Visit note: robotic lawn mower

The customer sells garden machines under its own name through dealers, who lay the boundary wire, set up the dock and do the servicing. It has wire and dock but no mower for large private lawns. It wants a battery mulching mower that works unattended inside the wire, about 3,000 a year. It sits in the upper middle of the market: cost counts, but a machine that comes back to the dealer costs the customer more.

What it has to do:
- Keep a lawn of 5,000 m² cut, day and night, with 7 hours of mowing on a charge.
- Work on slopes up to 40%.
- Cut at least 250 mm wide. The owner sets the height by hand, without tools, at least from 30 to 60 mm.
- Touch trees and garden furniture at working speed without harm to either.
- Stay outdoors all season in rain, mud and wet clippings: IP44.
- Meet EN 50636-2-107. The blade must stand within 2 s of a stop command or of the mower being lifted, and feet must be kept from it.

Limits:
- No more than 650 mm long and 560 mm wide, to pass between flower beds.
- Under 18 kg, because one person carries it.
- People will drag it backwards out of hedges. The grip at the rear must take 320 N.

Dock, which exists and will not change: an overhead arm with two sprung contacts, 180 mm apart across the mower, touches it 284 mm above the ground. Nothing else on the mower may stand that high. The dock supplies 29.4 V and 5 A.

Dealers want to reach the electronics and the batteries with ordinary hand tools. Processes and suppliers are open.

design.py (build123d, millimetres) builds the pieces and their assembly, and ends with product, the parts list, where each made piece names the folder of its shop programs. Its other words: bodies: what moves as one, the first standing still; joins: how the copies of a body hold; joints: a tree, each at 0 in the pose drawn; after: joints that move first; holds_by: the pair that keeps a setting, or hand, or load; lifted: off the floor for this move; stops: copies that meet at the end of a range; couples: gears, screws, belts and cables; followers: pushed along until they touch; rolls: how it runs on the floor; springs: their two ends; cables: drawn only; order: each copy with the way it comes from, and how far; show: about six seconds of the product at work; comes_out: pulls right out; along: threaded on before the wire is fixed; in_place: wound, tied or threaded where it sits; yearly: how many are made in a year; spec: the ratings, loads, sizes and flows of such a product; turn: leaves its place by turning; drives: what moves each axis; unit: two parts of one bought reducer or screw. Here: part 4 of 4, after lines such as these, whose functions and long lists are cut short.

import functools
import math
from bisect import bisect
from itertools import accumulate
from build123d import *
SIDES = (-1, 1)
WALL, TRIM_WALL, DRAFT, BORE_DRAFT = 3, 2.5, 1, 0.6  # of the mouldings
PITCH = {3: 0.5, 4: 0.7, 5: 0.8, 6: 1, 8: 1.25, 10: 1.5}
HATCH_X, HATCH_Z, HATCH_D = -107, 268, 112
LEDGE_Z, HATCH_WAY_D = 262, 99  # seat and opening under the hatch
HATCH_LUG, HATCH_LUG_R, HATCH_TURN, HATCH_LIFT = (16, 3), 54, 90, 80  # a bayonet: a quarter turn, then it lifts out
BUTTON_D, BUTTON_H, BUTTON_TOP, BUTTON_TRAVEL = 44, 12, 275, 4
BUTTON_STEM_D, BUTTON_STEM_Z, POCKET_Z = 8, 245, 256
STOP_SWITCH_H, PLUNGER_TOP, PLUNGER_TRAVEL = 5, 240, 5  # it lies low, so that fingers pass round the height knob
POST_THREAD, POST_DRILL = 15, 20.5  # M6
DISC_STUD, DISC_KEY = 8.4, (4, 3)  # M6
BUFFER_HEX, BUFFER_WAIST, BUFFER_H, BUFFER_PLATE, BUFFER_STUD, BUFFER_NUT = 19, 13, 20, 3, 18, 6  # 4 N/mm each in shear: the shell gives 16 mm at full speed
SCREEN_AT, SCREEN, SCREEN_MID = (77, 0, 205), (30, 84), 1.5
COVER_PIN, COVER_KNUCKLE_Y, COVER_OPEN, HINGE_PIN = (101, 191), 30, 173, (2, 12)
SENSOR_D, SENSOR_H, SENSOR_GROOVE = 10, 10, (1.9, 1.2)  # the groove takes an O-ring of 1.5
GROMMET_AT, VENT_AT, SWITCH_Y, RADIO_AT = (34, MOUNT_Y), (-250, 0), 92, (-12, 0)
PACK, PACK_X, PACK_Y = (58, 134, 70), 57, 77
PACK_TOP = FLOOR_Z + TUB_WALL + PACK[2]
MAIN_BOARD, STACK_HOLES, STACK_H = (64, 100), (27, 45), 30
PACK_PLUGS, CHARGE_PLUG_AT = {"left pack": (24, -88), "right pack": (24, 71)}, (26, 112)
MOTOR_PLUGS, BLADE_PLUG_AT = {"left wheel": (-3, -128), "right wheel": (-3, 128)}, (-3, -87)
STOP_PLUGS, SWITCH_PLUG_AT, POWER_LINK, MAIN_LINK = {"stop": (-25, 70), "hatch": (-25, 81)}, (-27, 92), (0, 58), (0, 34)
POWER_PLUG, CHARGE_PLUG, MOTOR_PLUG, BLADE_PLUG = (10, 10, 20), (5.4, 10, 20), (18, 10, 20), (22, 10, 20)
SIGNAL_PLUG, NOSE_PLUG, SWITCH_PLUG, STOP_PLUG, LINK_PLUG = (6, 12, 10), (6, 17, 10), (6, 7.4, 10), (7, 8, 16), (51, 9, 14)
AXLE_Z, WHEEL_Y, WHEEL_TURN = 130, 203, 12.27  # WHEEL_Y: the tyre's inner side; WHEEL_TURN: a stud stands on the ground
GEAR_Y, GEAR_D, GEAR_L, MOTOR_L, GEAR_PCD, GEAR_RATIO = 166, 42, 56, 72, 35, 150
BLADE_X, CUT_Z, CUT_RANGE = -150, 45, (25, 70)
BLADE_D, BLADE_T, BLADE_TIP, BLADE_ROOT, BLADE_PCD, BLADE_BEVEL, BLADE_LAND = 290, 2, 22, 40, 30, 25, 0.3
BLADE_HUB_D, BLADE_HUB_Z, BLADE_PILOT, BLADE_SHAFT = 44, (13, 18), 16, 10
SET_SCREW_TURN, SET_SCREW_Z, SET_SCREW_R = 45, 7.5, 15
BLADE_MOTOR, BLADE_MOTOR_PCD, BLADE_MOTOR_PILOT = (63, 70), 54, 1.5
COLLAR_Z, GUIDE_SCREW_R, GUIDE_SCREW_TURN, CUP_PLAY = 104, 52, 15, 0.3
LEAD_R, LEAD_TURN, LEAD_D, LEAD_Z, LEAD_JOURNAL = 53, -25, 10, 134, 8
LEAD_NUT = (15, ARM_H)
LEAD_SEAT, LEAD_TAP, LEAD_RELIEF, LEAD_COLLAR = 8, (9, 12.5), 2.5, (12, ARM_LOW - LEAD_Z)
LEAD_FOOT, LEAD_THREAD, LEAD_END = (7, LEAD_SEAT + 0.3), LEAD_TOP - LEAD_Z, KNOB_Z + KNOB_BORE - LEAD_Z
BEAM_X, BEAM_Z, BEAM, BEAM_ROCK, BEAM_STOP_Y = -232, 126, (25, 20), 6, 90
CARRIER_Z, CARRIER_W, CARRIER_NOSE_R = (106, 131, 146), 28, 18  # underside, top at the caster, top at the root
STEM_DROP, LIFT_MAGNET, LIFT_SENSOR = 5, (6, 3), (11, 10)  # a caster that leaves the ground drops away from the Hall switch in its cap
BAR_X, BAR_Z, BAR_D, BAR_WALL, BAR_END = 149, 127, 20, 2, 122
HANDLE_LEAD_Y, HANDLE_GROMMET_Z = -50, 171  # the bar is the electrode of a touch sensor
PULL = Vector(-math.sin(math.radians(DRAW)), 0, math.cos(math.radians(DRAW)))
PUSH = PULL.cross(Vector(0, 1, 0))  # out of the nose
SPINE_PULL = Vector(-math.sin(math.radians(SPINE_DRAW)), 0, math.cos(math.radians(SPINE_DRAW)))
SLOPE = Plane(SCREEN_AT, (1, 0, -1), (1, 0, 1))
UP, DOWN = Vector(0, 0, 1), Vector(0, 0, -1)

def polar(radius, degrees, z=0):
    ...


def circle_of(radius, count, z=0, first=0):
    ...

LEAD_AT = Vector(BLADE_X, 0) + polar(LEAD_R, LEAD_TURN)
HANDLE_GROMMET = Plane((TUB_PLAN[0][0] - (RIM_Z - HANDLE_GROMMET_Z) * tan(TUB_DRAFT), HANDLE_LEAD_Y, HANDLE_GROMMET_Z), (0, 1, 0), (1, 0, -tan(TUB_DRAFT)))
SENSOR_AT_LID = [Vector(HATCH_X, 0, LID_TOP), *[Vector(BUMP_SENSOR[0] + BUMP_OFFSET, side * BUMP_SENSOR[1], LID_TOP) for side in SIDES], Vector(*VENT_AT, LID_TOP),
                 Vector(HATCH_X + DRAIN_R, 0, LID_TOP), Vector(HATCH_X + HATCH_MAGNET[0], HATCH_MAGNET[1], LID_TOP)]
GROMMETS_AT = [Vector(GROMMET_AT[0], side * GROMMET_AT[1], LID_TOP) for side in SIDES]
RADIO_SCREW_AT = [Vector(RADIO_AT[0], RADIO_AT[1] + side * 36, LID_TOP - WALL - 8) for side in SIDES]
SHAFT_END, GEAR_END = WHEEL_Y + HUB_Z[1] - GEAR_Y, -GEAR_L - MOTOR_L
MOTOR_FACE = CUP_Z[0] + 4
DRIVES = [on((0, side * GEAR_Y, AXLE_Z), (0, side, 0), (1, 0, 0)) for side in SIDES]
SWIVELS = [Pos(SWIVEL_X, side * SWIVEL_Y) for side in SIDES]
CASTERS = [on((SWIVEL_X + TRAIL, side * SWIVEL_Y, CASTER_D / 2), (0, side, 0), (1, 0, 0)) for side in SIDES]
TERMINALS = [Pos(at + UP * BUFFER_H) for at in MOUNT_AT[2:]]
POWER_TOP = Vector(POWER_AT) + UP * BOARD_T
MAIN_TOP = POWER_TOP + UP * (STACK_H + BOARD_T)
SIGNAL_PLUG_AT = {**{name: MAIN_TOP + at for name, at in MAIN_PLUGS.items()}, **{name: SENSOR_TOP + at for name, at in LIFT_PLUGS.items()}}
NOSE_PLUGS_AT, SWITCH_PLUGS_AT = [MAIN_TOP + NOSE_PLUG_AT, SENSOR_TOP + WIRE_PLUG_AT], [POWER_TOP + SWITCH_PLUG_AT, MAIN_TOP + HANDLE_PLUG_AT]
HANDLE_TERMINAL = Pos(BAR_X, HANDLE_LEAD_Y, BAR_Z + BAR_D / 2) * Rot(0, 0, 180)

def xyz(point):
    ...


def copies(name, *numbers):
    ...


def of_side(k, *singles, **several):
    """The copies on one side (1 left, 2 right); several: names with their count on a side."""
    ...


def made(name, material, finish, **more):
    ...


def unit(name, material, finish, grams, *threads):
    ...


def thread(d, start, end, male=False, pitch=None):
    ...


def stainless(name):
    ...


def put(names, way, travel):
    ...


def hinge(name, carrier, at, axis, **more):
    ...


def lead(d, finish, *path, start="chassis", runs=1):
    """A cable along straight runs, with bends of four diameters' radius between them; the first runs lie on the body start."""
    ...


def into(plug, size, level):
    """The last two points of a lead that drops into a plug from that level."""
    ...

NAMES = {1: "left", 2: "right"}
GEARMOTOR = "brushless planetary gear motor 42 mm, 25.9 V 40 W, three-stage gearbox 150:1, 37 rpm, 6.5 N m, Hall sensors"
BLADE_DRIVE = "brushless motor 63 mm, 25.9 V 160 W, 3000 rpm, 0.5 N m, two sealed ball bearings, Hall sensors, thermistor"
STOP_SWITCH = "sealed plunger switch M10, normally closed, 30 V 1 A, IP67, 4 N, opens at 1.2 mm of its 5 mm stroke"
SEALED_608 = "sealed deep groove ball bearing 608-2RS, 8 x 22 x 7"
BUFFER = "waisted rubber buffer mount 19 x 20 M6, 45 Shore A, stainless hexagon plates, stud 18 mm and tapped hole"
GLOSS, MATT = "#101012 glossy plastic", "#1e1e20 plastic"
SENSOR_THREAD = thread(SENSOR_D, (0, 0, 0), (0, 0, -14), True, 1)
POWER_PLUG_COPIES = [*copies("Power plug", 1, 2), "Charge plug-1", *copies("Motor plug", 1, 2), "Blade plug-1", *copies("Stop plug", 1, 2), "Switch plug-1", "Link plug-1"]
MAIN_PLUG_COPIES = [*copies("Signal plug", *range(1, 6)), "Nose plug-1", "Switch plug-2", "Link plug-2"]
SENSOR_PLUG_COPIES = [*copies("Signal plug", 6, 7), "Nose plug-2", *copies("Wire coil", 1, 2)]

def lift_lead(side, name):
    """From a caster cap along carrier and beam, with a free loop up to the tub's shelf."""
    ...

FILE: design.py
def drive_steps(k):
    """A sleeve through the empty seal seat backs the bearing's inner ring while the shaft is pressed in; the seal goes on last."""
    out = Vector(0, SIDES[k - 1], 0)
    return [{"group": f"{NAMES[k]} drive", "steps": [
                {"put": of_side(k, "Drive flange")}, put(of_side(k, "Wheel bearing outer", "Wheel bearing inner"), -out, 30),
                put(of_side(k, "Wheel gearbox", "Wheel motor", "Wheel motor rotor", "Wheel shaft"), -out, 75), put(of_side(k, "Lip seal"), out, 45),
                put(of_side(k, Screw_seal=4), out, 15), put(of_side(k, Gearbox_screw=4), out, 40), put(of_side(k, "Flange O-ring"), -out, 145)]},
            put(f"@{NAMES[k]} drive", out, 150), put(of_side(k, Flange_screw=4), out, 25)]


def wheel_steps(k):
    out = Vector(0, SIDES[k - 1], 0)
    return [{"group": f"{NAMES[k]} wheel", "steps": [{"put": of_side(k, "Wheel rim")}, put(of_side(k, "Tyre"), out, 45), put(of_side(k, "Wheel disc"), out, 25), put(of_side(k, Wheel_screw=8), out, 30)]},
            put(f"@{NAMES[k]} wheel", out, 60), put(of_side(k, "Hub washer"), out, 20), put(of_side(k, "Hub screw"), out, 35), put(of_side(k, "Hub cap"), out, 20)]


def caster_steps(k):
    out, (outer, inner) = Vector(0, SIDES[k - 1], 0), (2 * k - 1, 2 * k)
    return [{"group": f"{NAMES[k]} caster wheel", "steps": [
                {"put": of_side(k, "Inner caster half")}, put(of_side(k, "Caster tread"), out, 50), put(of_side(k, "Outer caster half"), out, 30), put(of_side(k, Caster_screw=4), out, 45),
                put([f"Caster bearing outer-{inner}", f"Caster bearing inner-{inner}"], -out, 15), put(of_side(k, "Bearing spacer"), out, 45),
                put([f"Caster bearing outer-{outer}", f"Caster bearing inner-{outer}"], out, 15), put(of_side(k, "Axle spacer"), out, 15)]},
            {"group": f"{NAMES[k]} caster", "steps": [
                {"put": [f"{NAMES[k].title()} caster arm-1"]}, put(of_side(k, "Caster stem"), UP, 10), put(of_side(k, "Lift magnet"), UP, 10), put(of_side(k, "Axle washer"), out, 10), put(of_side(k, "Caster axle"), out, 75),
                put(f"@{NAMES[k]} caster wheel", -out, 75), put(of_side(k, "Axle shim"), -out, 15), put(of_side(k, "Axle nut"), -out, 15)]},
            {"group": f"{NAMES[k]} cap", "steps": [{"put": of_side(k, "Caster cap")}, put(of_side(k, "Lift sensor"), DOWN, 30)]},
            {"group": f"{NAMES[k]} carrier", "steps": [
                {"put": of_side(k, "Caster carrier")}, put(f"Bush-{2 * k + 1}", DOWN, 15), put(f"Bush-{2 * k + 2}", UP, 15), put(f"@{NAMES[k]} caster", DOWN, 50),
                put(of_side(k, "Circlip"), UP, 10), put(f"@{NAMES[k]} cap", UP, 25)]}]


product = {
    "name": "Robotic lawn mower",
    "yearly": 3000,
    "pieces": {
        **made("Shell", "ASA", GLOSS), **made("Spine", "ASA", "#161618 plastic"), **made("Nose rib", "ASA", MATT), **made("Bumper", "ASA", MATT),
        **made("Left grille", "aluminium 5052-H32", "aluminium"), **made("Right grille", "aluminium 5052-H32", "aluminium"),
        **made("Side plate", "aluminium 5052-H32", "#d2d4da paint"), **made("Hatch", "ASA", GLOSS), **made("Stop button", "ASA", "#d2182c plastic"),
        **made("Button spring", "stainless steel 304", "stainless steel"), **made("Post disc", "ABS", GLOSS),
        **made("Charging post", "stainless steel 303", "stainless steel", threads=[thread(6, (0, 0, 0), (0, 0, POST_THREAD))]),
        **made("Mount disc", "stainless steel 303", "stainless steel", threads=[thread(6, (0, 0, -2), (0, 0, -DISC_STUD), True)]),
        **made("Tub", "PP-GF30", MATT), **made("Lid", "ABS", GLOSS), **made("Lid seal", "foam", "black rubber"), **made("Display cover", "PC", "dark grey plastic"),
        **made("Battery clamp", "stainless steel 304", "stainless steel"), **made("Nose guard", "PP-GF30", MATT),
        **made("Power board", "FR4", "green"), **made("Processor board", "FR4", "green"), **made("Sensor board", "FR4", "green"),
        **made("Drive flange", "aluminium 6061-T6", "aluminium"), **made("Wheel rim", "PA6-GF30", MATT), **made("Tyre", "rubber NR", "black rubber"),
        **made("Wheel disc", "ASA", MATT), **made("Hub cap", "ASA", MATT),
        **made("Blade", "spring steel", "zinc steel"), **made("Motor cup", "aluminium A380", "aluminium"), **made("Cup guide", "acetal (POM)", MATT),
        **made("Wiper plate", "stainless steel 304", "stainless steel"),
        **made("Blade hub", "aluminium 6061-T6", "aluminium", threads=[*[thread(5, at + UP * BLADE_T, at + UP * BLADE_HUB_Z[0]) for at in circle_of(BLADE_PCD / 2, 4)],
                thread(5, *[polar(r, SET_SCREW_TURN, SET_SCREW_Z) for r in (SET_SCREW_R, BLADE_SHAFT / 2)])]),

        **made("Lead screw", "stainless steel 303", "stainless steel", threads=[thread(LEAD_D, (0, 0, LEAD_COLLAR[1] + LEAD_RELIEF), (0, 0, LEAD_THREAD), True),
                thread(4, (0, 0, -LEAD_FOOT[1]), (0, 0, LEAD_TAP[0] - LEAD_FOOT[1])), thread(4, (0, 0, LEAD_END), (0, 0, LEAD_END - LEAD_TAP[0]))]),
        **made("Height knob", "PA6-GF30", "#d8a800 plastic"), **made("Comb", "PA6-GF30", MATT), **made("Rear comb", "PA6-GF30", MATT),
        **made("Front beam", "mild steel S235", "black paint"), **made("Pivot bracket", "stainless steel 304", "stainless steel"), **made("Pivot sleeve", "stainless steel 303", "stainless steel"),
        **made("Caster carrier", "PA6-GF30", MATT), **made("Caster cap", "TPE", MATT), **made("Caster stem", "stainless steel 304", "stainless steel"),
        **made("Left caster arm", "stainless steel 304", "stainless steel"), **made("Right caster arm", "stainless steel 304", "stainless steel"),
        **made("Outer caster half", "PA6-GF30", MATT), **made("Inner caster half", "PA6-GF30", MATT), **made("Caster tread", "rubber NR", "black rubber"),
        **made("Left handle bracket", "PA6-GF30", MATT), **made("Right handle bracket", "PA6-GF30", MATT), **made("Scraper", "PA6-GF30", MATT),
        **made("Handle bar", "stainless steel 304", "stainless steel", threads=[thread(3, (0, HANDLE_LEAD_Y, BAR_D / 2), (0, HANDLE_LEAD_Y, BAR_D / 2 - BAR_WALL))]),

        "Wheel gearbox": unit(GEARMOTOR, "steel", "steel", 270, *[thread(4, at, at + DOWN * 8) for at in circle_of(GEAR_PCD / 2, 4)]),
        "Wheel shaft": unit(GEARMOTOR, "steel", "steel", 210, thread(6, (0, 0, SHAFT_END), (0, 0, SHAFT_END - 14))),
        "Wheel motor": unit(GEARMOTOR, "steel", "black paint", 340), "Wheel motor rotor": unit(GEARMOTOR, "steel", "steel", 130),
        "Blade motor": unit(BLADE_DRIVE, "steel", "aluminium", 720, *[thread(4, at, at + UP * 8) for at in circle_of(BLADE_MOTOR_PCD / 2, 4, MOTOR_FACE, 45)]),
        "Blade motor rotor": unit(BLADE_DRIVE, "steel", "steel", 330, thread(5, (0, 0, 0.5), (0, 0, 12))),
        "Battery pack": unit("lithium-ion battery pack 25.9 V 7.5 Ah, 7s3p, with protection board, fuse and thermistor", "cells in shrink sleeve", "blue plastic", 1000),
        "Pack pad": unit("self-adhesive EPDM foam pad 40 x 30 x 6", "foam", "black rubber", 1),
        "Hatch foam": unit("self-adhesive EPDM foam strip 4 x 5, 128 long", "foam", "black rubber", 0.4),
        "Touchscreen": unit("colour touchscreen module 3 inch, 5 V 0.8 W, serial, with sealing tape", "glass", "black glass", 35),
        "Radio module": unit("GNSS, cellular and Bluetooth module with antennas, 5 V 2 W, serial", "ABS", "grey plastic", 45),
        "Stop switch": unit(STOP_SWITCH, "PA6", "black plastic", 5, SENSOR_THREAD), "Stop plunger": unit(STOP_SWITCH, "PA6", "red plastic", 1),
        "Main switch": unit("latching piezo switch M10, 30 V 0.2 A, IP68", "aluminium", "aluminium", 6, SENSOR_THREAD),
        "Bump sensor": unit("linear Hall sensor M10, 5 V", "PA6", "black plastic", 5, SENSOR_THREAD),
        "Hatch switch": unit("reed switch M10, normally open, 50 V 0.5 A, IP67", "PA6", "black plastic", 5, SENSOR_THREAD),
        "Lift sensor": unit("potted Hall switch 11 x 10 with side lead, 5 V, open drain, on above 50 mT", "epoxy", "black plastic", 2),
        "Rain sensor": unit("rain sensor M10 with two stainless electrodes, 5 V", "PA6", "black plastic", 6, SENSOR_THREAD),
        "Vent": unit("membrane vent plug M10, IP67", "PA6", "black plastic", 2, thread(SENSOR_D, (0, 0, 0), (0, 0, -10), True, 1)),
        "Wire coil": unit("pick-up coil 100 mH on a ferrite drum, 12 x 13", "ferrite and copper", "copper", 6),
        # a plug and its soldered header are drawn as one block; the plug pulls out
        "Power plug": unit("keyed latching plug with board header, 4.2 mm pitch, 4 ways, 13 A a way", "PA6", "white plastic", 4),
        "Charge plug": unit("keyed latching plug with board header, 4.2 mm pitch, 2 ways, 13 A a way", "PA6", "white plastic", 2.5),
        "Blade plug": unit("keyed latching plug with board header, 4.2 mm pitch, 10 ways, 13 A a way", "PA6", "white plastic", 9),
        "Stop plug": unit("keyed latching plug with board header, 3 mm pitch, 2 ways, 5 A", "PA6", "white plastic", 1.5),
        "Switch plug": unit("keyed plug with board header, 2.5 mm pitch, 2 ways, 3 A", "PA6", "white plastic", 0.6),
        "Nose plug": unit("keyed plug with board header, 2.5 mm pitch, 6 ways, 3 A", "PA6", "white plastic", 1.4),
        "Motor plug": unit("keyed latching plug with board header, 4.2 mm pitch, 8 ways, 13 A a way", "PA6", "white plastic", 7),
        "Signal plug": unit("keyed plug with board header, 2.5 mm pitch, 4 ways, 3 A", "PA6", "white plastic", 1),
        "Link plug": unit("keyed ribbon plug with box header, 2.54 mm pitch, 34 ways, 1 A", "PBT", "black plastic", 8),
        "Ring terminal": unit("crimp ring terminal M6 with long tongue, 1.5-2.5 mm2", "copper", "tin", 2),
        "Handle terminal": unit("crimp ring terminal M3, 0.5-1.5 mm2", "copper", "tin", 0.6),
        "Grommet": unit("rubber grommet for a 6 mm hole, 6 x 3, 3 mm panel", "rubber", "black rubber", 0.3),
        "Tub grommet": unit("rubber grommet for a 6 mm hole, 6 x 3, 4 mm panel", "rubber", "black rubber", 0.3),
        "Cable tie": unit("nylon tie 3.6 x 140, 180 N", "PA6", "black plastic", 0.5),
        "Mount stud plate": unit(BUFFER, "stainless steel", "stainless steel", 11.3, thread(6, (0, 0, 0), (0, 0, -BUFFER_STUD), True)),
        "Mount rubber": unit(BUFFER, "rubber", "black rubber", 2.4),
        "Mount nut plate": unit(BUFFER, "stainless steel", "stainless steel", 7.8, thread(6, (0, 0, BUFFER_H), (0, 0, BUFFER_H - BUFFER_NUT))),
        "Bump magnet": {"bought": "MAGNET 10x5"}, "Hatch magnet": {"bought": "MAGNET 10x5"}, "Lift magnet": {"bought": "MAGNET 6x3"},
        "Wheel bearing inner": {"bought": "BEARING 6001"}, "Wheel bearing outer": {"bought": "BEARING 6001"},
        "Caster bearing inner": unit(SEALED_608, "steel", "steel", 3), "Caster bearing outer": unit(SEALED_608, "steel", "steel", 9),
        "Lip seal": unit("rotary shaft seal 12 x 22 x 7, type AS, nbr", "rubber", "black rubber", 4.1),
        "Wiper": unit("metal-cased rod wiper 75 x 83 x 7, nbr", "rubber", "black rubber", 14),
        "Bush": unit("flanged plain bush 12 x 14 x 9, flange 20, plastic", "filled pa6 with solid lubricant", "dark grey plastic", 0.77),
        "Circlip": unit("shaft circlip DIN 471 12 x 1, groove 11.5 x 1.1", "stainless spring steel", "stainless steel", 0.5),
        "Flange O-ring": {"bought": "ORING 48x2"}, "Cup O-ring": {"bought": "ORING 75x3"}, "Lead screw O-ring": {"bought": "ORING 8x2"}, "Sensor O-ring": {"bought": "ORING 10x1.5"},
        "Mount O-ring": {"bought": "ORING 14x1.5"}, "Screw seal": unit("bonded seal M4, 4.1 x 7 x 1, stainless with NBR lip", "stainless steel", "stainless steel", 0.2),
        "Height nut": unit("knurled press-in threaded bush M10 x 14, brass", "brass", "brass", 11.7, thread(LEAD_D, (0, 0, 0), (0, 0, LEAD_NUT[1]))),
        "Standoff": unit("male-female hexagon standoff M3 x 30 + 6, 5.5 across flats, brass", "brass", "brass", 6.68, thread(3, (0, 0, -0.75), (0, 0, -6), True), thread(3, (0, 0, STACK_H), (0, 0, STACK_H - 6))),
        "Board insert": {"bought": "INSERT M3x6"}, "Stack screw": {"bought": "ISO7045 M3x6"}, "Terminal screw": stainless("ISO7045 M3x6"), "Board screw": {"bought": "TAPPING 2.9x9.5"},
        "Trim screw": stainless("TAPPING 3.5x13"), "Clamp screw": stainless("TAPPING 4.2x13"), "Guide screw": stainless("TAPPING 4.2x13"), "Comb screw": stainless("TAPPING 4.2x13"),
        "Guard screw": stainless("TAPPING 4.2x13"), "Lid screw": stainless("TAPPING 4.2x16"), "Flange screw": stainless("TAPPING 4.8x19"), "Bracket screw": stainless("TAPPING 4.8x19"),
        "Button screw": stainless("TAPPING 3.5x13"), "Wiper screw": stainless("TAPPING 4.2x13"), "Caster screw": stainless("WOOD 3.5x40"),
        "Wheel screw": unit("socket cap thread-forming screw for plastics 4 x 22, A2", "stainless steel", "stainless steel", 2.8, thread(4, (0, 0, 0), (0, 0, -22), True, -1.5)),
        # screws that go into tapped metal are bought with a locking patch (DIN 267-28), which their names leave out
        "Gearbox screw": stainless("ISO4762 M4x30"), "Motor screw": stainless("ISO4762 M4x12"), "Hub screw": stainless("ISO4762 M6x16"), "Mount screw": stainless("ISO4762 M6x10"),
        "Pivot bolt": stainless("ISO4762 M6x45"), "Carrier bolt": stainless("ISO4762 M6x50"), "Handle bolt": stainless("ISO4762 M5x30"), "Blade screw": stainless("ISO7380 M5x10"), "Caster axle": stainless("ISO7380 M8x70"),
        "Knob screw": stainless("ISO4762 M4x10"), "Foot screw": stainless("ISO4762 M4x8"), "Foot washer": stainless("ISO7089 M4"), "Stop washer": stainless("ISO7089 M8"), "Hub set screw": stainless("ISO4026 M5x10"),
        "Handle nut": stainless("ISO7040 M5"), "Mount nut": stainless("ISO7040 M6"), "Pivot nut": stainless("ISO7040 M6"), "Carrier nut": stainless("ISO7040 M6"), "Axle nut": stainless("ISO7040 M8"),
        "Sensor nut": {"bought": "ISO4035 M10x1"}, "Handle washer": stainless("ISO7089 M5"), "Mount washer": stainless("ISO7089 M6"),
        "Blade washer": unit("large washer ISO7093 M5, 15 x 1, A2", "stainless steel", "stainless steel", 1.2),
        "Button washer": unit("large washer ISO7093 M4, 12 x 1, A2", "stainless steel", "stainless steel", 0.8),
        "Post sleeve": unit("spacer sleeve 6.2 x 8 x 5, A2", "stainless steel", "stainless steel", 0.8),
        "Hub washer": unit("large washer ISO7093 M6, 18 x 1.6, A2", "stainless steel", "stainless steel", 2.8),
        "Axle washer": unit("large washer ISO7093 M8, 24 x 2, A2", "stainless steel", "stainless steel", 6.2),
        "Axle shim": unit("shim washer 8 x 12 x 1, A2", "stainless steel", "stainless steel", 0.5),
        "Axle spacer": unit("spacer sleeve 8.2 x 12 x 8, A2", "stainless steel", "stainless steel", 3.8),
        "Bearing spacer": unit("spacer sleeve 8.2 x 12 x 30, A2", "stainless steel", "stainless steel", 14),
        "Hinge pin": unit("spring pin ISO 8752 2 x 12, stainless", "stainless spring steel", "stainless steel", 0.2),
        "Cross pin": unit("spring pin ISO 8752 3 x 16, stainless", "stainless spring steel", "stainless steel", 0.6),
        "Bar pin": unit("spring pin ISO 8752 4 x 26, stainless", "stainless spring steel", "stainless steel", 1.6),
    },
    "bodies": {
        "chassis": ["Tub-1"],  # the shell counts with it, though it gives on its rubber mounts when it bumps
        **{f"{side} wheel": of_side(k, "Wheel shaft", "Wheel bearing inner", "Wheel rim", "Tyre", "Wheel disc", "Hub washer", "Hub screw", "Hub cap", Wheel_screw=8) for k, side in NAMES.items()},
        **{f"{side} rotor": of_side(k, "Wheel motor rotor") for k, side in NAMES.items()},
        "cutting height": ["Motor cup-1", "Height nut-1", "Blade motor-1", "Lip seal-3", *copies("Motor screw", 1, 2, 3, 4), *copies("Screw seal", 9, 10, 11, 12)],
        "blade": ["Blade motor rotor-1", "Blade hub-1", "Hub set screw-1", "Blade-1", "Blade washer-1", *copies("Blade screw", 1, 2, 3, 4, 5)],
        "height knob": ["Lead screw-1", "Height knob-1", "Knob screw-1", "Cross pin-1", "Stop washer-1", "Foot washer-1", "Foot screw-1"],
        "front beam": ["Front beam-1", *copies("Bush", *range(1, 7)), *[c for k in NAMES for c in of_side(k, "Caster carrier", "Carrier bolt", "Carrier nut", "Caster cap", "Lift sensor", "Cable tie")]],
        **{f"{side} swivel": [f"{side.title()} caster arm-1", *of_side(k, "Caster stem", "Lift magnet", "Circlip", "Caster axle", "Axle washer", "Axle spacer", "Bearing spacer", "Axle shim", "Axle nut", Caster_bearing_inner=2)]
           for k, side in NAMES.items()},
        **{f"{side} caster": of_side(k, "Outer caster half", "Inner caster half", "Caster tread", Caster_screw=4, Caster_bearing_outer=2) for k, side in NAMES.items()},
        "hatch": ["Hatch-1", "Hatch magnet-1", "Button spring-1"],
        "stop button": ["Stop button-1", "Button washer-1", "Button screw-1"],
        "stop plunger": ["Stop plunger-1"],
        "display cover": ["Display cover-1"],
    },
    "joins": [
        *[[f"{a}-{k}", f"{b}-{k}", how] for k in NAMES for a, b, how in (
            ("Wheel bearing outer", "Drive flange", "press"), ("Wheel bearing inner", "Wheel shaft", "press"), ("Lip seal", "Drive flange", "press"),
            ("Hub cap", "Wheel disc", "snap"), ("Caster cap", "Caster carrier", "snap"), ("Circlip", "Caster stem", "snap"), ("Bar pin", "Scraper", "press"),
            ("Lift magnet", "Caster stem", "glue"), ("Lift sensor", "Caster cap", "press"))],
        *[[c, f"Battery pack-{k}", "glue"] for k in NAMES for c in of_side(k, Pack_pad=2)], *[[c, "Front beam-1", "tie"] for c in copies("Cable tie", 1, 2)],
        *[[f"Bar pin-{k}", f"{side.title()} handle bracket-1", "press"] for k, side in NAMES.items()],
        *[[f"Caster stem-{k}", f"{side.title()} caster arm-1", "weld"] for k, side in NAMES.items()],  # a TIG plug weld from below
        *[[f"Caster bearing outer-{2 * k - i}", f"{half} caster half-{k}", "press"] for k in NAMES for i, half in enumerate(("Inner", "Outer"))],
        *[[f"Bush-{k}", "Front beam-1" if k < 3 else f"Caster carrier-{(k - 1) // 2}", "press"] for k in range(1, 7)],
        # the height nut and the board inserts are knurled; they are drawn plain
        ["Lip seal-3", "Motor cup-1", "press"], ["Height nut-1", "Motor cup-1", "press"], ["Wiper-1", "Tub-1", "press"],
        ["Hinge pin-1", "Lid-1", "press"], ["Hinge pin-2", "Lid-1", "press"], ["Cross pin-1", "Lead screw-1", "press"], ["Hatch magnet-1", "Hatch-1", "glue"],
        *[[c, "Tub-1", "press"] for c in copies("Board insert", 1, 2, 3, 4)],
        *[[c, "Lid-1", "snap"] for c in copies("Grommet", 1, 2)], *[[c, "Tub-1", "snap"] for c in copies("Tub grommet", 1, 2, 3)], ["Touchscreen-1", "Lid-1", "glue"],
        *[[c, "Shell-1", "glue"] for c in ["Left grille-1", "Right grille-1", *copies("Side plate", 1, 2), *copies("Bump magnet", 1, 2), *copies("Hatch foam", 1, 2)]],
        *[[c, f"{name} board-1", "solder"] for name, plugs in (("Power", POWER_PLUG_COPIES), ("Processor", MAIN_PLUG_COPIES), ("Sensor", SENSOR_PLUG_COPIES)) for c in plugs],
    ],
    "joints": [
        *[hinge(f"{side} {part}", "chassis", DRIVES[k - 1].position, (0, -1, 0)) for part in ("wheel", "rotor") for k, side in NAMES.items()],
        hinge("height knob", "chassis", LEAD_AT + UP * LEAD_Z, DOWN, range=[(z - CUT_Z) / PITCH[LEAD_D] * 360 for z in CUT_RANGE]),
        {"name": "cutting height", "type": "slide", "on": "chassis", "moves": "cutting height", "at": [BLADE_X, 0, COLLAR_Z], "axis": [0, 0, 1], "range": [z - CUT_Z for z in CUT_RANGE]},
        hinge("blade", "cutting height", (BLADE_X, 0, CUT_Z + MOTOR_FACE), DOWN),
        hinge("front beam", "chassis", (BEAM_X, 0, BEAM_Z), (1, 0, 0), range=[-BEAM_ROCK, BEAM_ROCK], holds_by="load", lifted=True),
        *[{"name": f"{side} swivel", "type": "turn-slide", "on": "front beam", "moves": f"{side} swivel", "at": xyz(SWIVELS[k - 1].position + UP * CARRIER_Z[1]), "axis": [0, 0, 1],
           "range": {"slide": [-STEM_DROP, 0]}, "holds_by": "load", "lifted": True} for k, side in NAMES.items()],
        *[hinge(f"{side} caster", f"{side} swivel", CASTERS[k - 1].position, (0, -1, 0)) for k, side in NAMES.items()],
        {"name": "hatch", "type": "turn-slide", "on": "chassis", "moves": "hatch", "at": [HATCH_X, 0, LEDGE_Z], "axis": [0, 0, 1], "range": {"turn": [0, HATCH_TURN], "slide": [0, HATCH_LIFT]},
         "after": {"hatch.turn": HATCH_TURN}, "comes_out": True, "holds_by": "hand"},  # it is lifted out by hand; locked, the foam strips keep it from turning
        {"name": "stop button", "type": "slide", "on": "hatch", "moves": "stop button", "at": [HATCH_X, 0, POCKET_Z], "axis": [0, 0, -1], "range": [0, BUTTON_TRAVEL]},
        {"name": "stop plunger", "type": "slide", "on": "chassis", "moves": "stop plunger", "at": xyz(SENSOR_AT_LID[0]), "axis": [0, 0, -1], "range": [0, PLUNGER_TRAVEL]},
        hinge("display cover", "chassis", (COVER_PIN[0], 0, COVER_PIN[1]), (0, 1, 0), range=[0, COVER_OPEN], holds_by="hand"),
    ],
    "stops": [
        {"joint": "cutting height", "at": CUT_RANGE[0] - CUT_Z, "between": ["Height nut-1", "Lead screw-1"]}, {"joint": "cutting height", "at": CUT_RANGE[1] - CUT_Z, "between": ["Height nut-1", "Stop washer-1"]},
        *[{"joint": "front beam", "at": side * BEAM_ROCK, "between": ["Front beam-1", "Tub-1"]} for side in SIDES],
        {"joint": "stop button", "at": 0, "between": ["Button washer-1", "Hatch-1"]}, {"joint": "stop button", "at": BUTTON_TRAVEL, "between": ["Stop button-1", "Hatch-1"]},
        *[{"joint": "hatch.turn", "at": end, "between": ["Hatch-1", "Shell-1"]} for end in (0, HATCH_TURN)],
        *[{"joint": f"{side} swivel.slide", "at": at, "between": [f"{part}-{k}", f"Bush-{2 * k + bush}"]} for k, side in NAMES.items() for at, part, bush in ((0, "Caster stem", 1), (-STEM_DROP, "Circlip", 2))],
        *[{"joint": "display cover", "at": end, "between": ["Display cover-1", "Lid-1"]} for end in (0, COVER_OPEN)],
    ],
    "couples": [
        *[{"follows": f"{side} rotor", "drive": f"{side} wheel", "ratio": GEAR_RATIO, "between": of_side(k, "Wheel motor rotor", "Wheel shaft"), "unit": True} for k, side in NAMES.items()],
        {"follows": "cutting height", "drive": "height knob", "ratio": PITCH[LEAD_D] / 360, "between": ["Height nut-1", "Lead screw-1"]},
    ],
    "followers": [{"joint": "stop plunger", "between": ["Stop plunger-1", "Button screw-1"], "toward": -1}],
    "drives": [
        *[{"joint": f"{side} wheel", "by": of_side(k, "Wheel motor", "Wheel motor rotor"), "rated": 6.5, "peak": 15, "speed": 222} for k, side in NAMES.items()],
        {"joint": "blade", "by": ["Blade motor-1", "Blade motor rotor-1"], "rated": 0.5, "peak": 0.9, "speed": 18000},
    ],
    "rolls": {"along": [-1, 0, 0], "wheels": [[f"{side} {joint}", f"{tyre}-{k}"] for joint, tyre in (("wheel", "Tyre"), ("caster", "Caster tread")) for k, side in NAMES.items()]},
    "springs": [{"copy": "Button spring-1", "from": ["hatch", [HATCH_X, 0, POCKET_Z]], "to": ["stop button", [HATCH_X, 0, BUTTON_TOP - TRIM_WALL]]}],
    # Rails. Battery, 25.9 V, 12 A and 20 A peak: the two packs in parallel, over the 20 A fuse.
    # Charge, 29.4 V and 5 A: from the posts over two MOSFETs, a 7.5 A fuse and a shunt; the processor reads the dock's voltage and the current, and switches it.
    # Motor rail, 25.9 V, 11 A and 20 A peak: from the battery over the 30 A stop relay, precharged and monitored; it feeds the three bridges on the power board.
    # The relay's coil runs through the stop switch and the hatch switch, so nothing is driven while the hatch with its button is unlocked.
    # The blade is braked through a resistor unless both switches are closed and the processor holds the relay, also with the main switch off.
    # Half a second after a stop, lift or tilt the processor shorts the blade's windings too, which brings it to rest.
    # The bridges' controllers hang on the battery and are set up over SPI; wheels and blade have their own enable and brake lines.
    # Logic, 5 V, 1 A, from the converter on the power board, which the main switch turns on, over the ribbon to the processor board, which makes 3.3 V.
    # Each wheel motor (1.9 A, 3.7 A peak) and the blade motor (7.3 A, 12.5 A peak) has one lead of three phases and five Hall wires to its driver; the blade's has a thermistor pair too.
    # Bump sensors, rain sensor, handle bar, sensor board, touchscreen and radio module each have a lead to the processor board, which also carries the tilt, touch and height sensors.
    # The two lift sensors have a lead to the sensor board. Leads pass their grommets with bare crimp contacts, which are then clicked into their plugs.
    # Each lead is drawn as one strand along its shortest way; those to the lid have 150 mm more, folded and tied, so that it can be set aside
    "cables": [
        *[lead(5, "red plastic", (PACK_X, side * 122, PACK_TOP), (PACK_X, side * 122, 199), *into(POWER_TOP + PACK_PLUGS[f"{name} pack"], POWER_PLUG, 199)) for side, name in zip(SIDES, NAMES.values())],
        *[lead(5, "black rubber", (0, side * (GEAR_Y + GEAR_END), AXLE_Z), (0, side * 15, AXLE_Z), (0, side * 15, 174), (-8, side * 128, 174),
               *into(POWER_TOP + MOTOR_PLUGS[f"{name} wheel"], MOTOR_PLUG, 174)) for side, name in zip(SIDES, NAMES.values())],
        lead(6, "black rubber", (BLADE_X - 12, 0, CUT_Z + MOTOR_FACE + BLADE_MOTOR[1]), (BLADE_X - 12, 0, 208), *into(POWER_TOP + BLADE_PLUG_AT, BLADE_PLUG, 208), start="cutting height"),
        *[lead(3, finish, (start := (terminal * Pos(25, 0, -1.9)).position), (hole.X, hole.Y, start.Z), (hole.X, hole.Y, level), *into(POWER_TOP + CHARGE_PLUG_AT + (0, shift), CHARGE_PLUG, level))
          for terminal, hole, finish, level, shift in zip(TERMINALS, GROMMETS_AT, ("red plastic", "black plastic"), (191, 207), (-2, 2))],
        lead(3, "yellow plastic", SENSOR_AT_LID[0] + DOWN * 14, (HATCH_X, 0, 200), (HATCH_X, 50, 200), *into(POWER_TOP + STOP_PLUGS["stop"], STOP_PLUG, 200)),
        lead(3, "yellow plastic", (at := SENSOR_AT_LID[5]) + DOWN * 14, (at.X, at.Y, 196), (-66, 62, 196), *into(POWER_TOP + STOP_PLUGS["hatch"], STOP_PLUG, 196)),
        *[lead(3, "grey plastic", at + DOWN * 14, (at.X, at.Y, 177), (*past, 177), *into(SIGNAL_PLUG_AT[f"{name} bump"], SIGNAL_PLUG, 177))
          for at, name, past in zip(SENSOR_AT_LID[1:], NAMES.values(), ((-44, -38), (-108, 48)))],
        lead(4, "grey plastic", *into(NOSE_PLUGS_AT[1], NOSE_PLUG, 191)[::-1], (-210, 58, 191), (-122, 58, 191), *into(NOSE_PLUGS_AT[0], NOSE_PLUG, 191)),
        *[lift_lead(side, name) for side, name in zip(SIDES, NAMES.values())],
        lead(3, "grey plastic", (start := (HANDLE_TERMINAL * Pos(16, 0, 2)).position), (118, HANDLE_LEAD_Y, start.Z), (at := HANDLE_GROMMET.origin) + HANDLE_GROMMET.z_dir * 22, at - HANDLE_GROMMET.z_dir * 11,
             (60, HANDLE_LEAD_Y, 180), (14, -8, 180), *into(SWITCH_PLUGS_AT[1], SWITCH_PLUG, 180)),
        lead(3, "blue plastic", SLOPE.from_local_coords((SCREEN_MID, 0, -WALL)), SLOPE.from_local_coords((SCREEN_MID, 0, -28)), *into(SIGNAL_PLUG_AT["screen"], SIGNAL_PLUG, 184)),
        lead(3, "blue plastic", (at := SENSOR_AT_LID[4]) + DOWN * 14, (at.X, at.Y, 196), *into(SIGNAL_PLUG_AT["rain"], SIGNAL_PLUG, 196)),
        lead(3, "yellow plastic", SLOPE.from_local_coords((0, SWITCH_Y, -14)), SLOPE.from_local_coords((0, SWITCH_Y, -28)), *into(SWITCH_PLUGS_AT[0], SWITCH_PLUG, 185)),
        lead(3, "grey plastic", (RADIO_AT[0] + 12, -20, RADIO_SCREW_AT[0].Z - 8), (RADIO_AT[0] + 12, -20, 187), *into(SIGNAL_PLUG_AT["radio"], SIGNAL_PLUG, 187)),
        lead(1.5, "grey plastic", *into(POWER_TOP + POWER_LINK, LINK_PLUG, 162)[::-1], *into(MAIN_TOP + MAIN_LINK, LINK_PLUG, 162)),
    ],
    "order": [
        {"put": ["Tub-1"]}, put(copies("Board insert", 1, 2, 3, 4), UP, 90), put("Cup O-ring-1", UP, 90), put("Wiper-1", DOWN, 15),
        put("Wiper plate-1", DOWN, 20), put(copies("Wiper screw", 1, 2, 3), DOWN, 25),
        put(copies("Tub grommet", 1, 2), DOWN, 15), put("Tub grommet-3", HANDLE_GROMMET.z_dir, 20),
        {"group": "guide", "steps": [{"put": ["Cup guide-1"]}, put("Lead screw-1", UP, 20), put("Foot washer-1", DOWN, 30), put("Foot screw-1", DOWN, 35)]},
        put("@guide", UP, 90), put(copies("Guide screw", 1, 2, 3), UP, 90),
        {"group": "power board", "steps": [{"put": ["Power board-1"]}, put(POWER_PLUG_COPIES, UP, 10)]},
        put("@power board", UP, 100), put(copies("Board screw", 1, 2, 3, 4) + copies("Standoff", 1, 2, 3, 4), UP, 90),
        {"group": "processor board", "steps": [{"put": ["Processor board-1"]}, put(MAIN_PLUG_COPIES, UP, 10)]},
        put("@processor board", UP, 70), put(copies("Stack screw", 1, 2, 3, 4), UP, 60),
        {"group": "cutting unit", "steps": [
            {"put": ["Motor cup-1"]}, put("Height nut-1", UP, 20), put(["Blade motor-1", "Blade motor rotor-1"], UP, 140), put("Lip seal-3", DOWN, 30),
            put(copies("Screw seal", 9, 10, 11, 12), DOWN, 20), put(copies("Motor screw", 1, 2, 3, 4), DOWN, 25)]},
        put("@cutting unit", UP, 190),  # the lead screw is turned to draw it down
        put("Stop washer-1", UP, 50), put("Cross pin-1", (1, 0, 0), 20), *drive_steps(1), *drive_steps(2),
        {"group": "sensor board", "steps": [{"put": ["Sensor board-1"]}, put(SENSOR_PLUG_COPIES, UP, 10)]},
        put("@sensor board", UP, 40), put(copies("Board screw", 5, 6, 7, 8), UP, 40),
        put(copies("Battery pack", 1, 2), UP, 100), put(copies("Pack pad", 1, 2, 3, 4), UP, 30), put("Battery clamp-1", UP, 30), put(copies("Clamp screw", 1, 2), UP, 30),
        {"group": "lid", "steps": [
            {"put": ["Lid-1"]}, put(copies("Mount O-ring", 1, 2, 3, 4), UP, 10), *[put(of_side(k, "Mount stud plate", "Mount rubber", "Mount nut plate"), UP, 25) for k in range(1, 5)],
            put(copies("Mount washer", 1, 2, 3, 4), DOWN, 55), put(copies("Mount nut", 1, 2) + copies("Mount screw", 1, 2), DOWN, 55),
            put(copies("Sensor O-ring", *range(1, 7)), UP, 10), put("Sensor O-ring-7", SLOPE.z_dir, 10), put(["Stop switch-1", "Stop plunger-1"], UP, 20),
            put(["Rain sensor-1", "Hatch switch-1", *copies("Bump sensor", 1, 2), "Vent-1", *copies("Grommet", 1, 2)], UP, 20),
            put(copies("Sensor nut", *range(1, 7)), DOWN, 50), put(["Main switch-1", "Touchscreen-1"], SLOPE.z_dir, 20), put("Sensor nut-7", -SLOPE.z_dir, 40),
            put("Radio module-1", DOWN, 50), put(copies("Board screw", 9, 10), DOWN, 45), put("Display cover-1", SLOPE.z_dir, 20), put("Hinge pin-1", (0, -1, 0), 15), put("Hinge pin-2", (0, 1, 0), 15)]},
        put("Lid seal-1", UP, 70), put("@lid", UP, 80), put(copies("Lid screw", *range(1, 13)), UP, 50),
        put("Lead screw O-ring-1", UP, 20), put("Height knob-1", UP, 20), put("Knob screw-1", UP, 20), put(copies("Ring terminal", 1, 2), UP, 25),
        *caster_steps(1), *caster_steps(2),
        {"group": "front axle", "steps": [
            {"put": ["Front beam-1"]}, put("Bush-1", (-1, 0, 0), 15), put("Bush-2", (1, 0, 0), 15), put("Pivot sleeve-1", (1, 0, 0), 30),
            put("Pivot bracket-1", UP, 45), put("Pivot bolt-1", (1, 0, 0), 50), put("Pivot nut-1", (-1, 0, 0), 15),
            put("@left carrier", (0, -1, 0), 35), put("@right carrier", (0, 1, 0), 35), put(copies("Carrier bolt", 1, 2), UP, 55), put(copies("Carrier nut", 1, 2), DOWN, 15),
            {"put": copies("Cable tie", 1, 2), "in_place": "tied"}]},
        put("@front axle", DOWN, 80), put(copies("Bracket screw", 1, 2, 3, 4), DOWN, 70), put("Nose guard-1", DOWN, 70), put(copies("Guard screw", 1, 2, 3, 4), DOWN, 65),
        put("Comb-1", (0, -1, 0), 70), put("Comb-2", (0, 1, 0), 70), put("Rear comb-1", (1, 0, 0), 110), put(copies("Comb screw", *range(1, 11)), DOWN, 20),
        put("Blade hub-1", DOWN, 25), put("Hub set screw-1", polar(1, LEAD_TURN + SET_SCREW_TURN), 22), put("Blade-1", DOWN, 15), put("Blade washer-1", DOWN, 10), put(copies("Blade screw", 1, 2, 3, 4, 5), DOWN, 15),
        {"group": "rear frame", "steps": [
            {"put": ["Handle bar-1"]}, put("Left handle bracket-1", (0, -1, 0), 60), put("Right handle bracket-1", (0, 1, 0), 60),
            put("Scraper-1", (0, -1, 0), 30), put("Scraper-2", (0, 1, 0), 30), put(copies("Bar pin", 1, 2), UP, 30), put("Handle terminal-1", UP, 10), put("Terminal screw-1", UP, 15)]},
        put("@rear frame", (1, 0, 0), 30),
        *[put(of_side(k + later, **{name: 2}), (0, SIDES[k - 1] * way, 0), 30) for k in NAMES
          for name, later, way in (("Handle_washer", 0, 1), ("Handle_bolt", 0, 1), ("Handle_washer", 2, -1), ("Handle_nut", 0, -1))],
        *wheel_steps(1), *wheel_steps(2),
        {"group": "hatch", "steps": [{"put": ["Hatch-1"]}, put("Hatch magnet-1", DOWN, 10), put("Button spring-1", UP, 25), put("Stop button-1", UP, 30), put("Button washer-1", DOWN, 10), put("Button screw-1", DOWN, 20)]},
        {"group": "shell", "steps": [
            {"put": ["Shell-1"]}, put(["Left grille-1", "Right grille-1"], -PUSH, 60), put(copies("Bump magnet", 1, 2), -PULL, 20),
            put("Spine-1", SPINE_PULL, 30), put(copies("Trim screw", 1, 2, 3), -SPINE_PULL, 20), put("Bumper-1", PUSH, 80), put("Nose rib-1", PUSH, 60), put(copies("Trim screw", *range(4, 10)), -PUSH, 20),
            put("Side plate-1", (0, -1, 0), 10), put("Side plate-2", (0, 1, 0), 10), put(copies("Hatch foam", 1, 2), UP, 15)]},
        put("@shell", UP, 240), put(copies("Post sleeve", 1, 2), UP, 25), put(copies("Post disc", 1, 2), UP, 25), put(copies("Mount disc", 1, 2) + copies("Charging post", 1, 2), UP, 25),
        {**put("@hatch", UP, 40), "turn": {"at": [HATCH_X, 0, LEDGE_Z], "axis": [0, 0, 1], "angle": HATCH_TURN}},
    ],
    "show": [
        {"move": {"hatch.turn": HATCH_TURN}, "seconds": 0.3}, {"move": {"hatch.slide": HATCH_LIFT, "display cover": 100}, "seconds": 0.4}, {"move": {"height knob": 6000}, "seconds": 0.9},
        {"move": {"hatch.slide": 0, "display cover": 0}, "seconds": 0.4}, {"move": {"hatch.turn": 0}, "seconds": 0.3},
        {"move": {"roll": 500, "blade": 2880}, "seconds": 2.2, "steady": True},
        {"move": {"left swivel.turn": 180, "right swivel.turn": 180, "roll": 450, "blade": 3600}, "seconds": 0.7, "steady": True},
        {"move": {"roll": 200, "blade": 5040}, "seconds": 1.1, "steady": True},
        {"move": {"stop button": BUTTON_TRAVEL}, "seconds": 0.3},
    ],
    "spec": {"size": [580, 500, 290], "grams": 16200, "volts": 25.9, "watts": 55, "run_hours": 7,
             "ip": 44,
             "loads": [{"on": "Handle bar-1", "newtons": 320, "way": [1, 0, 0]}, {"joint": "height knob", "newton_metres": 1.5}]},
}
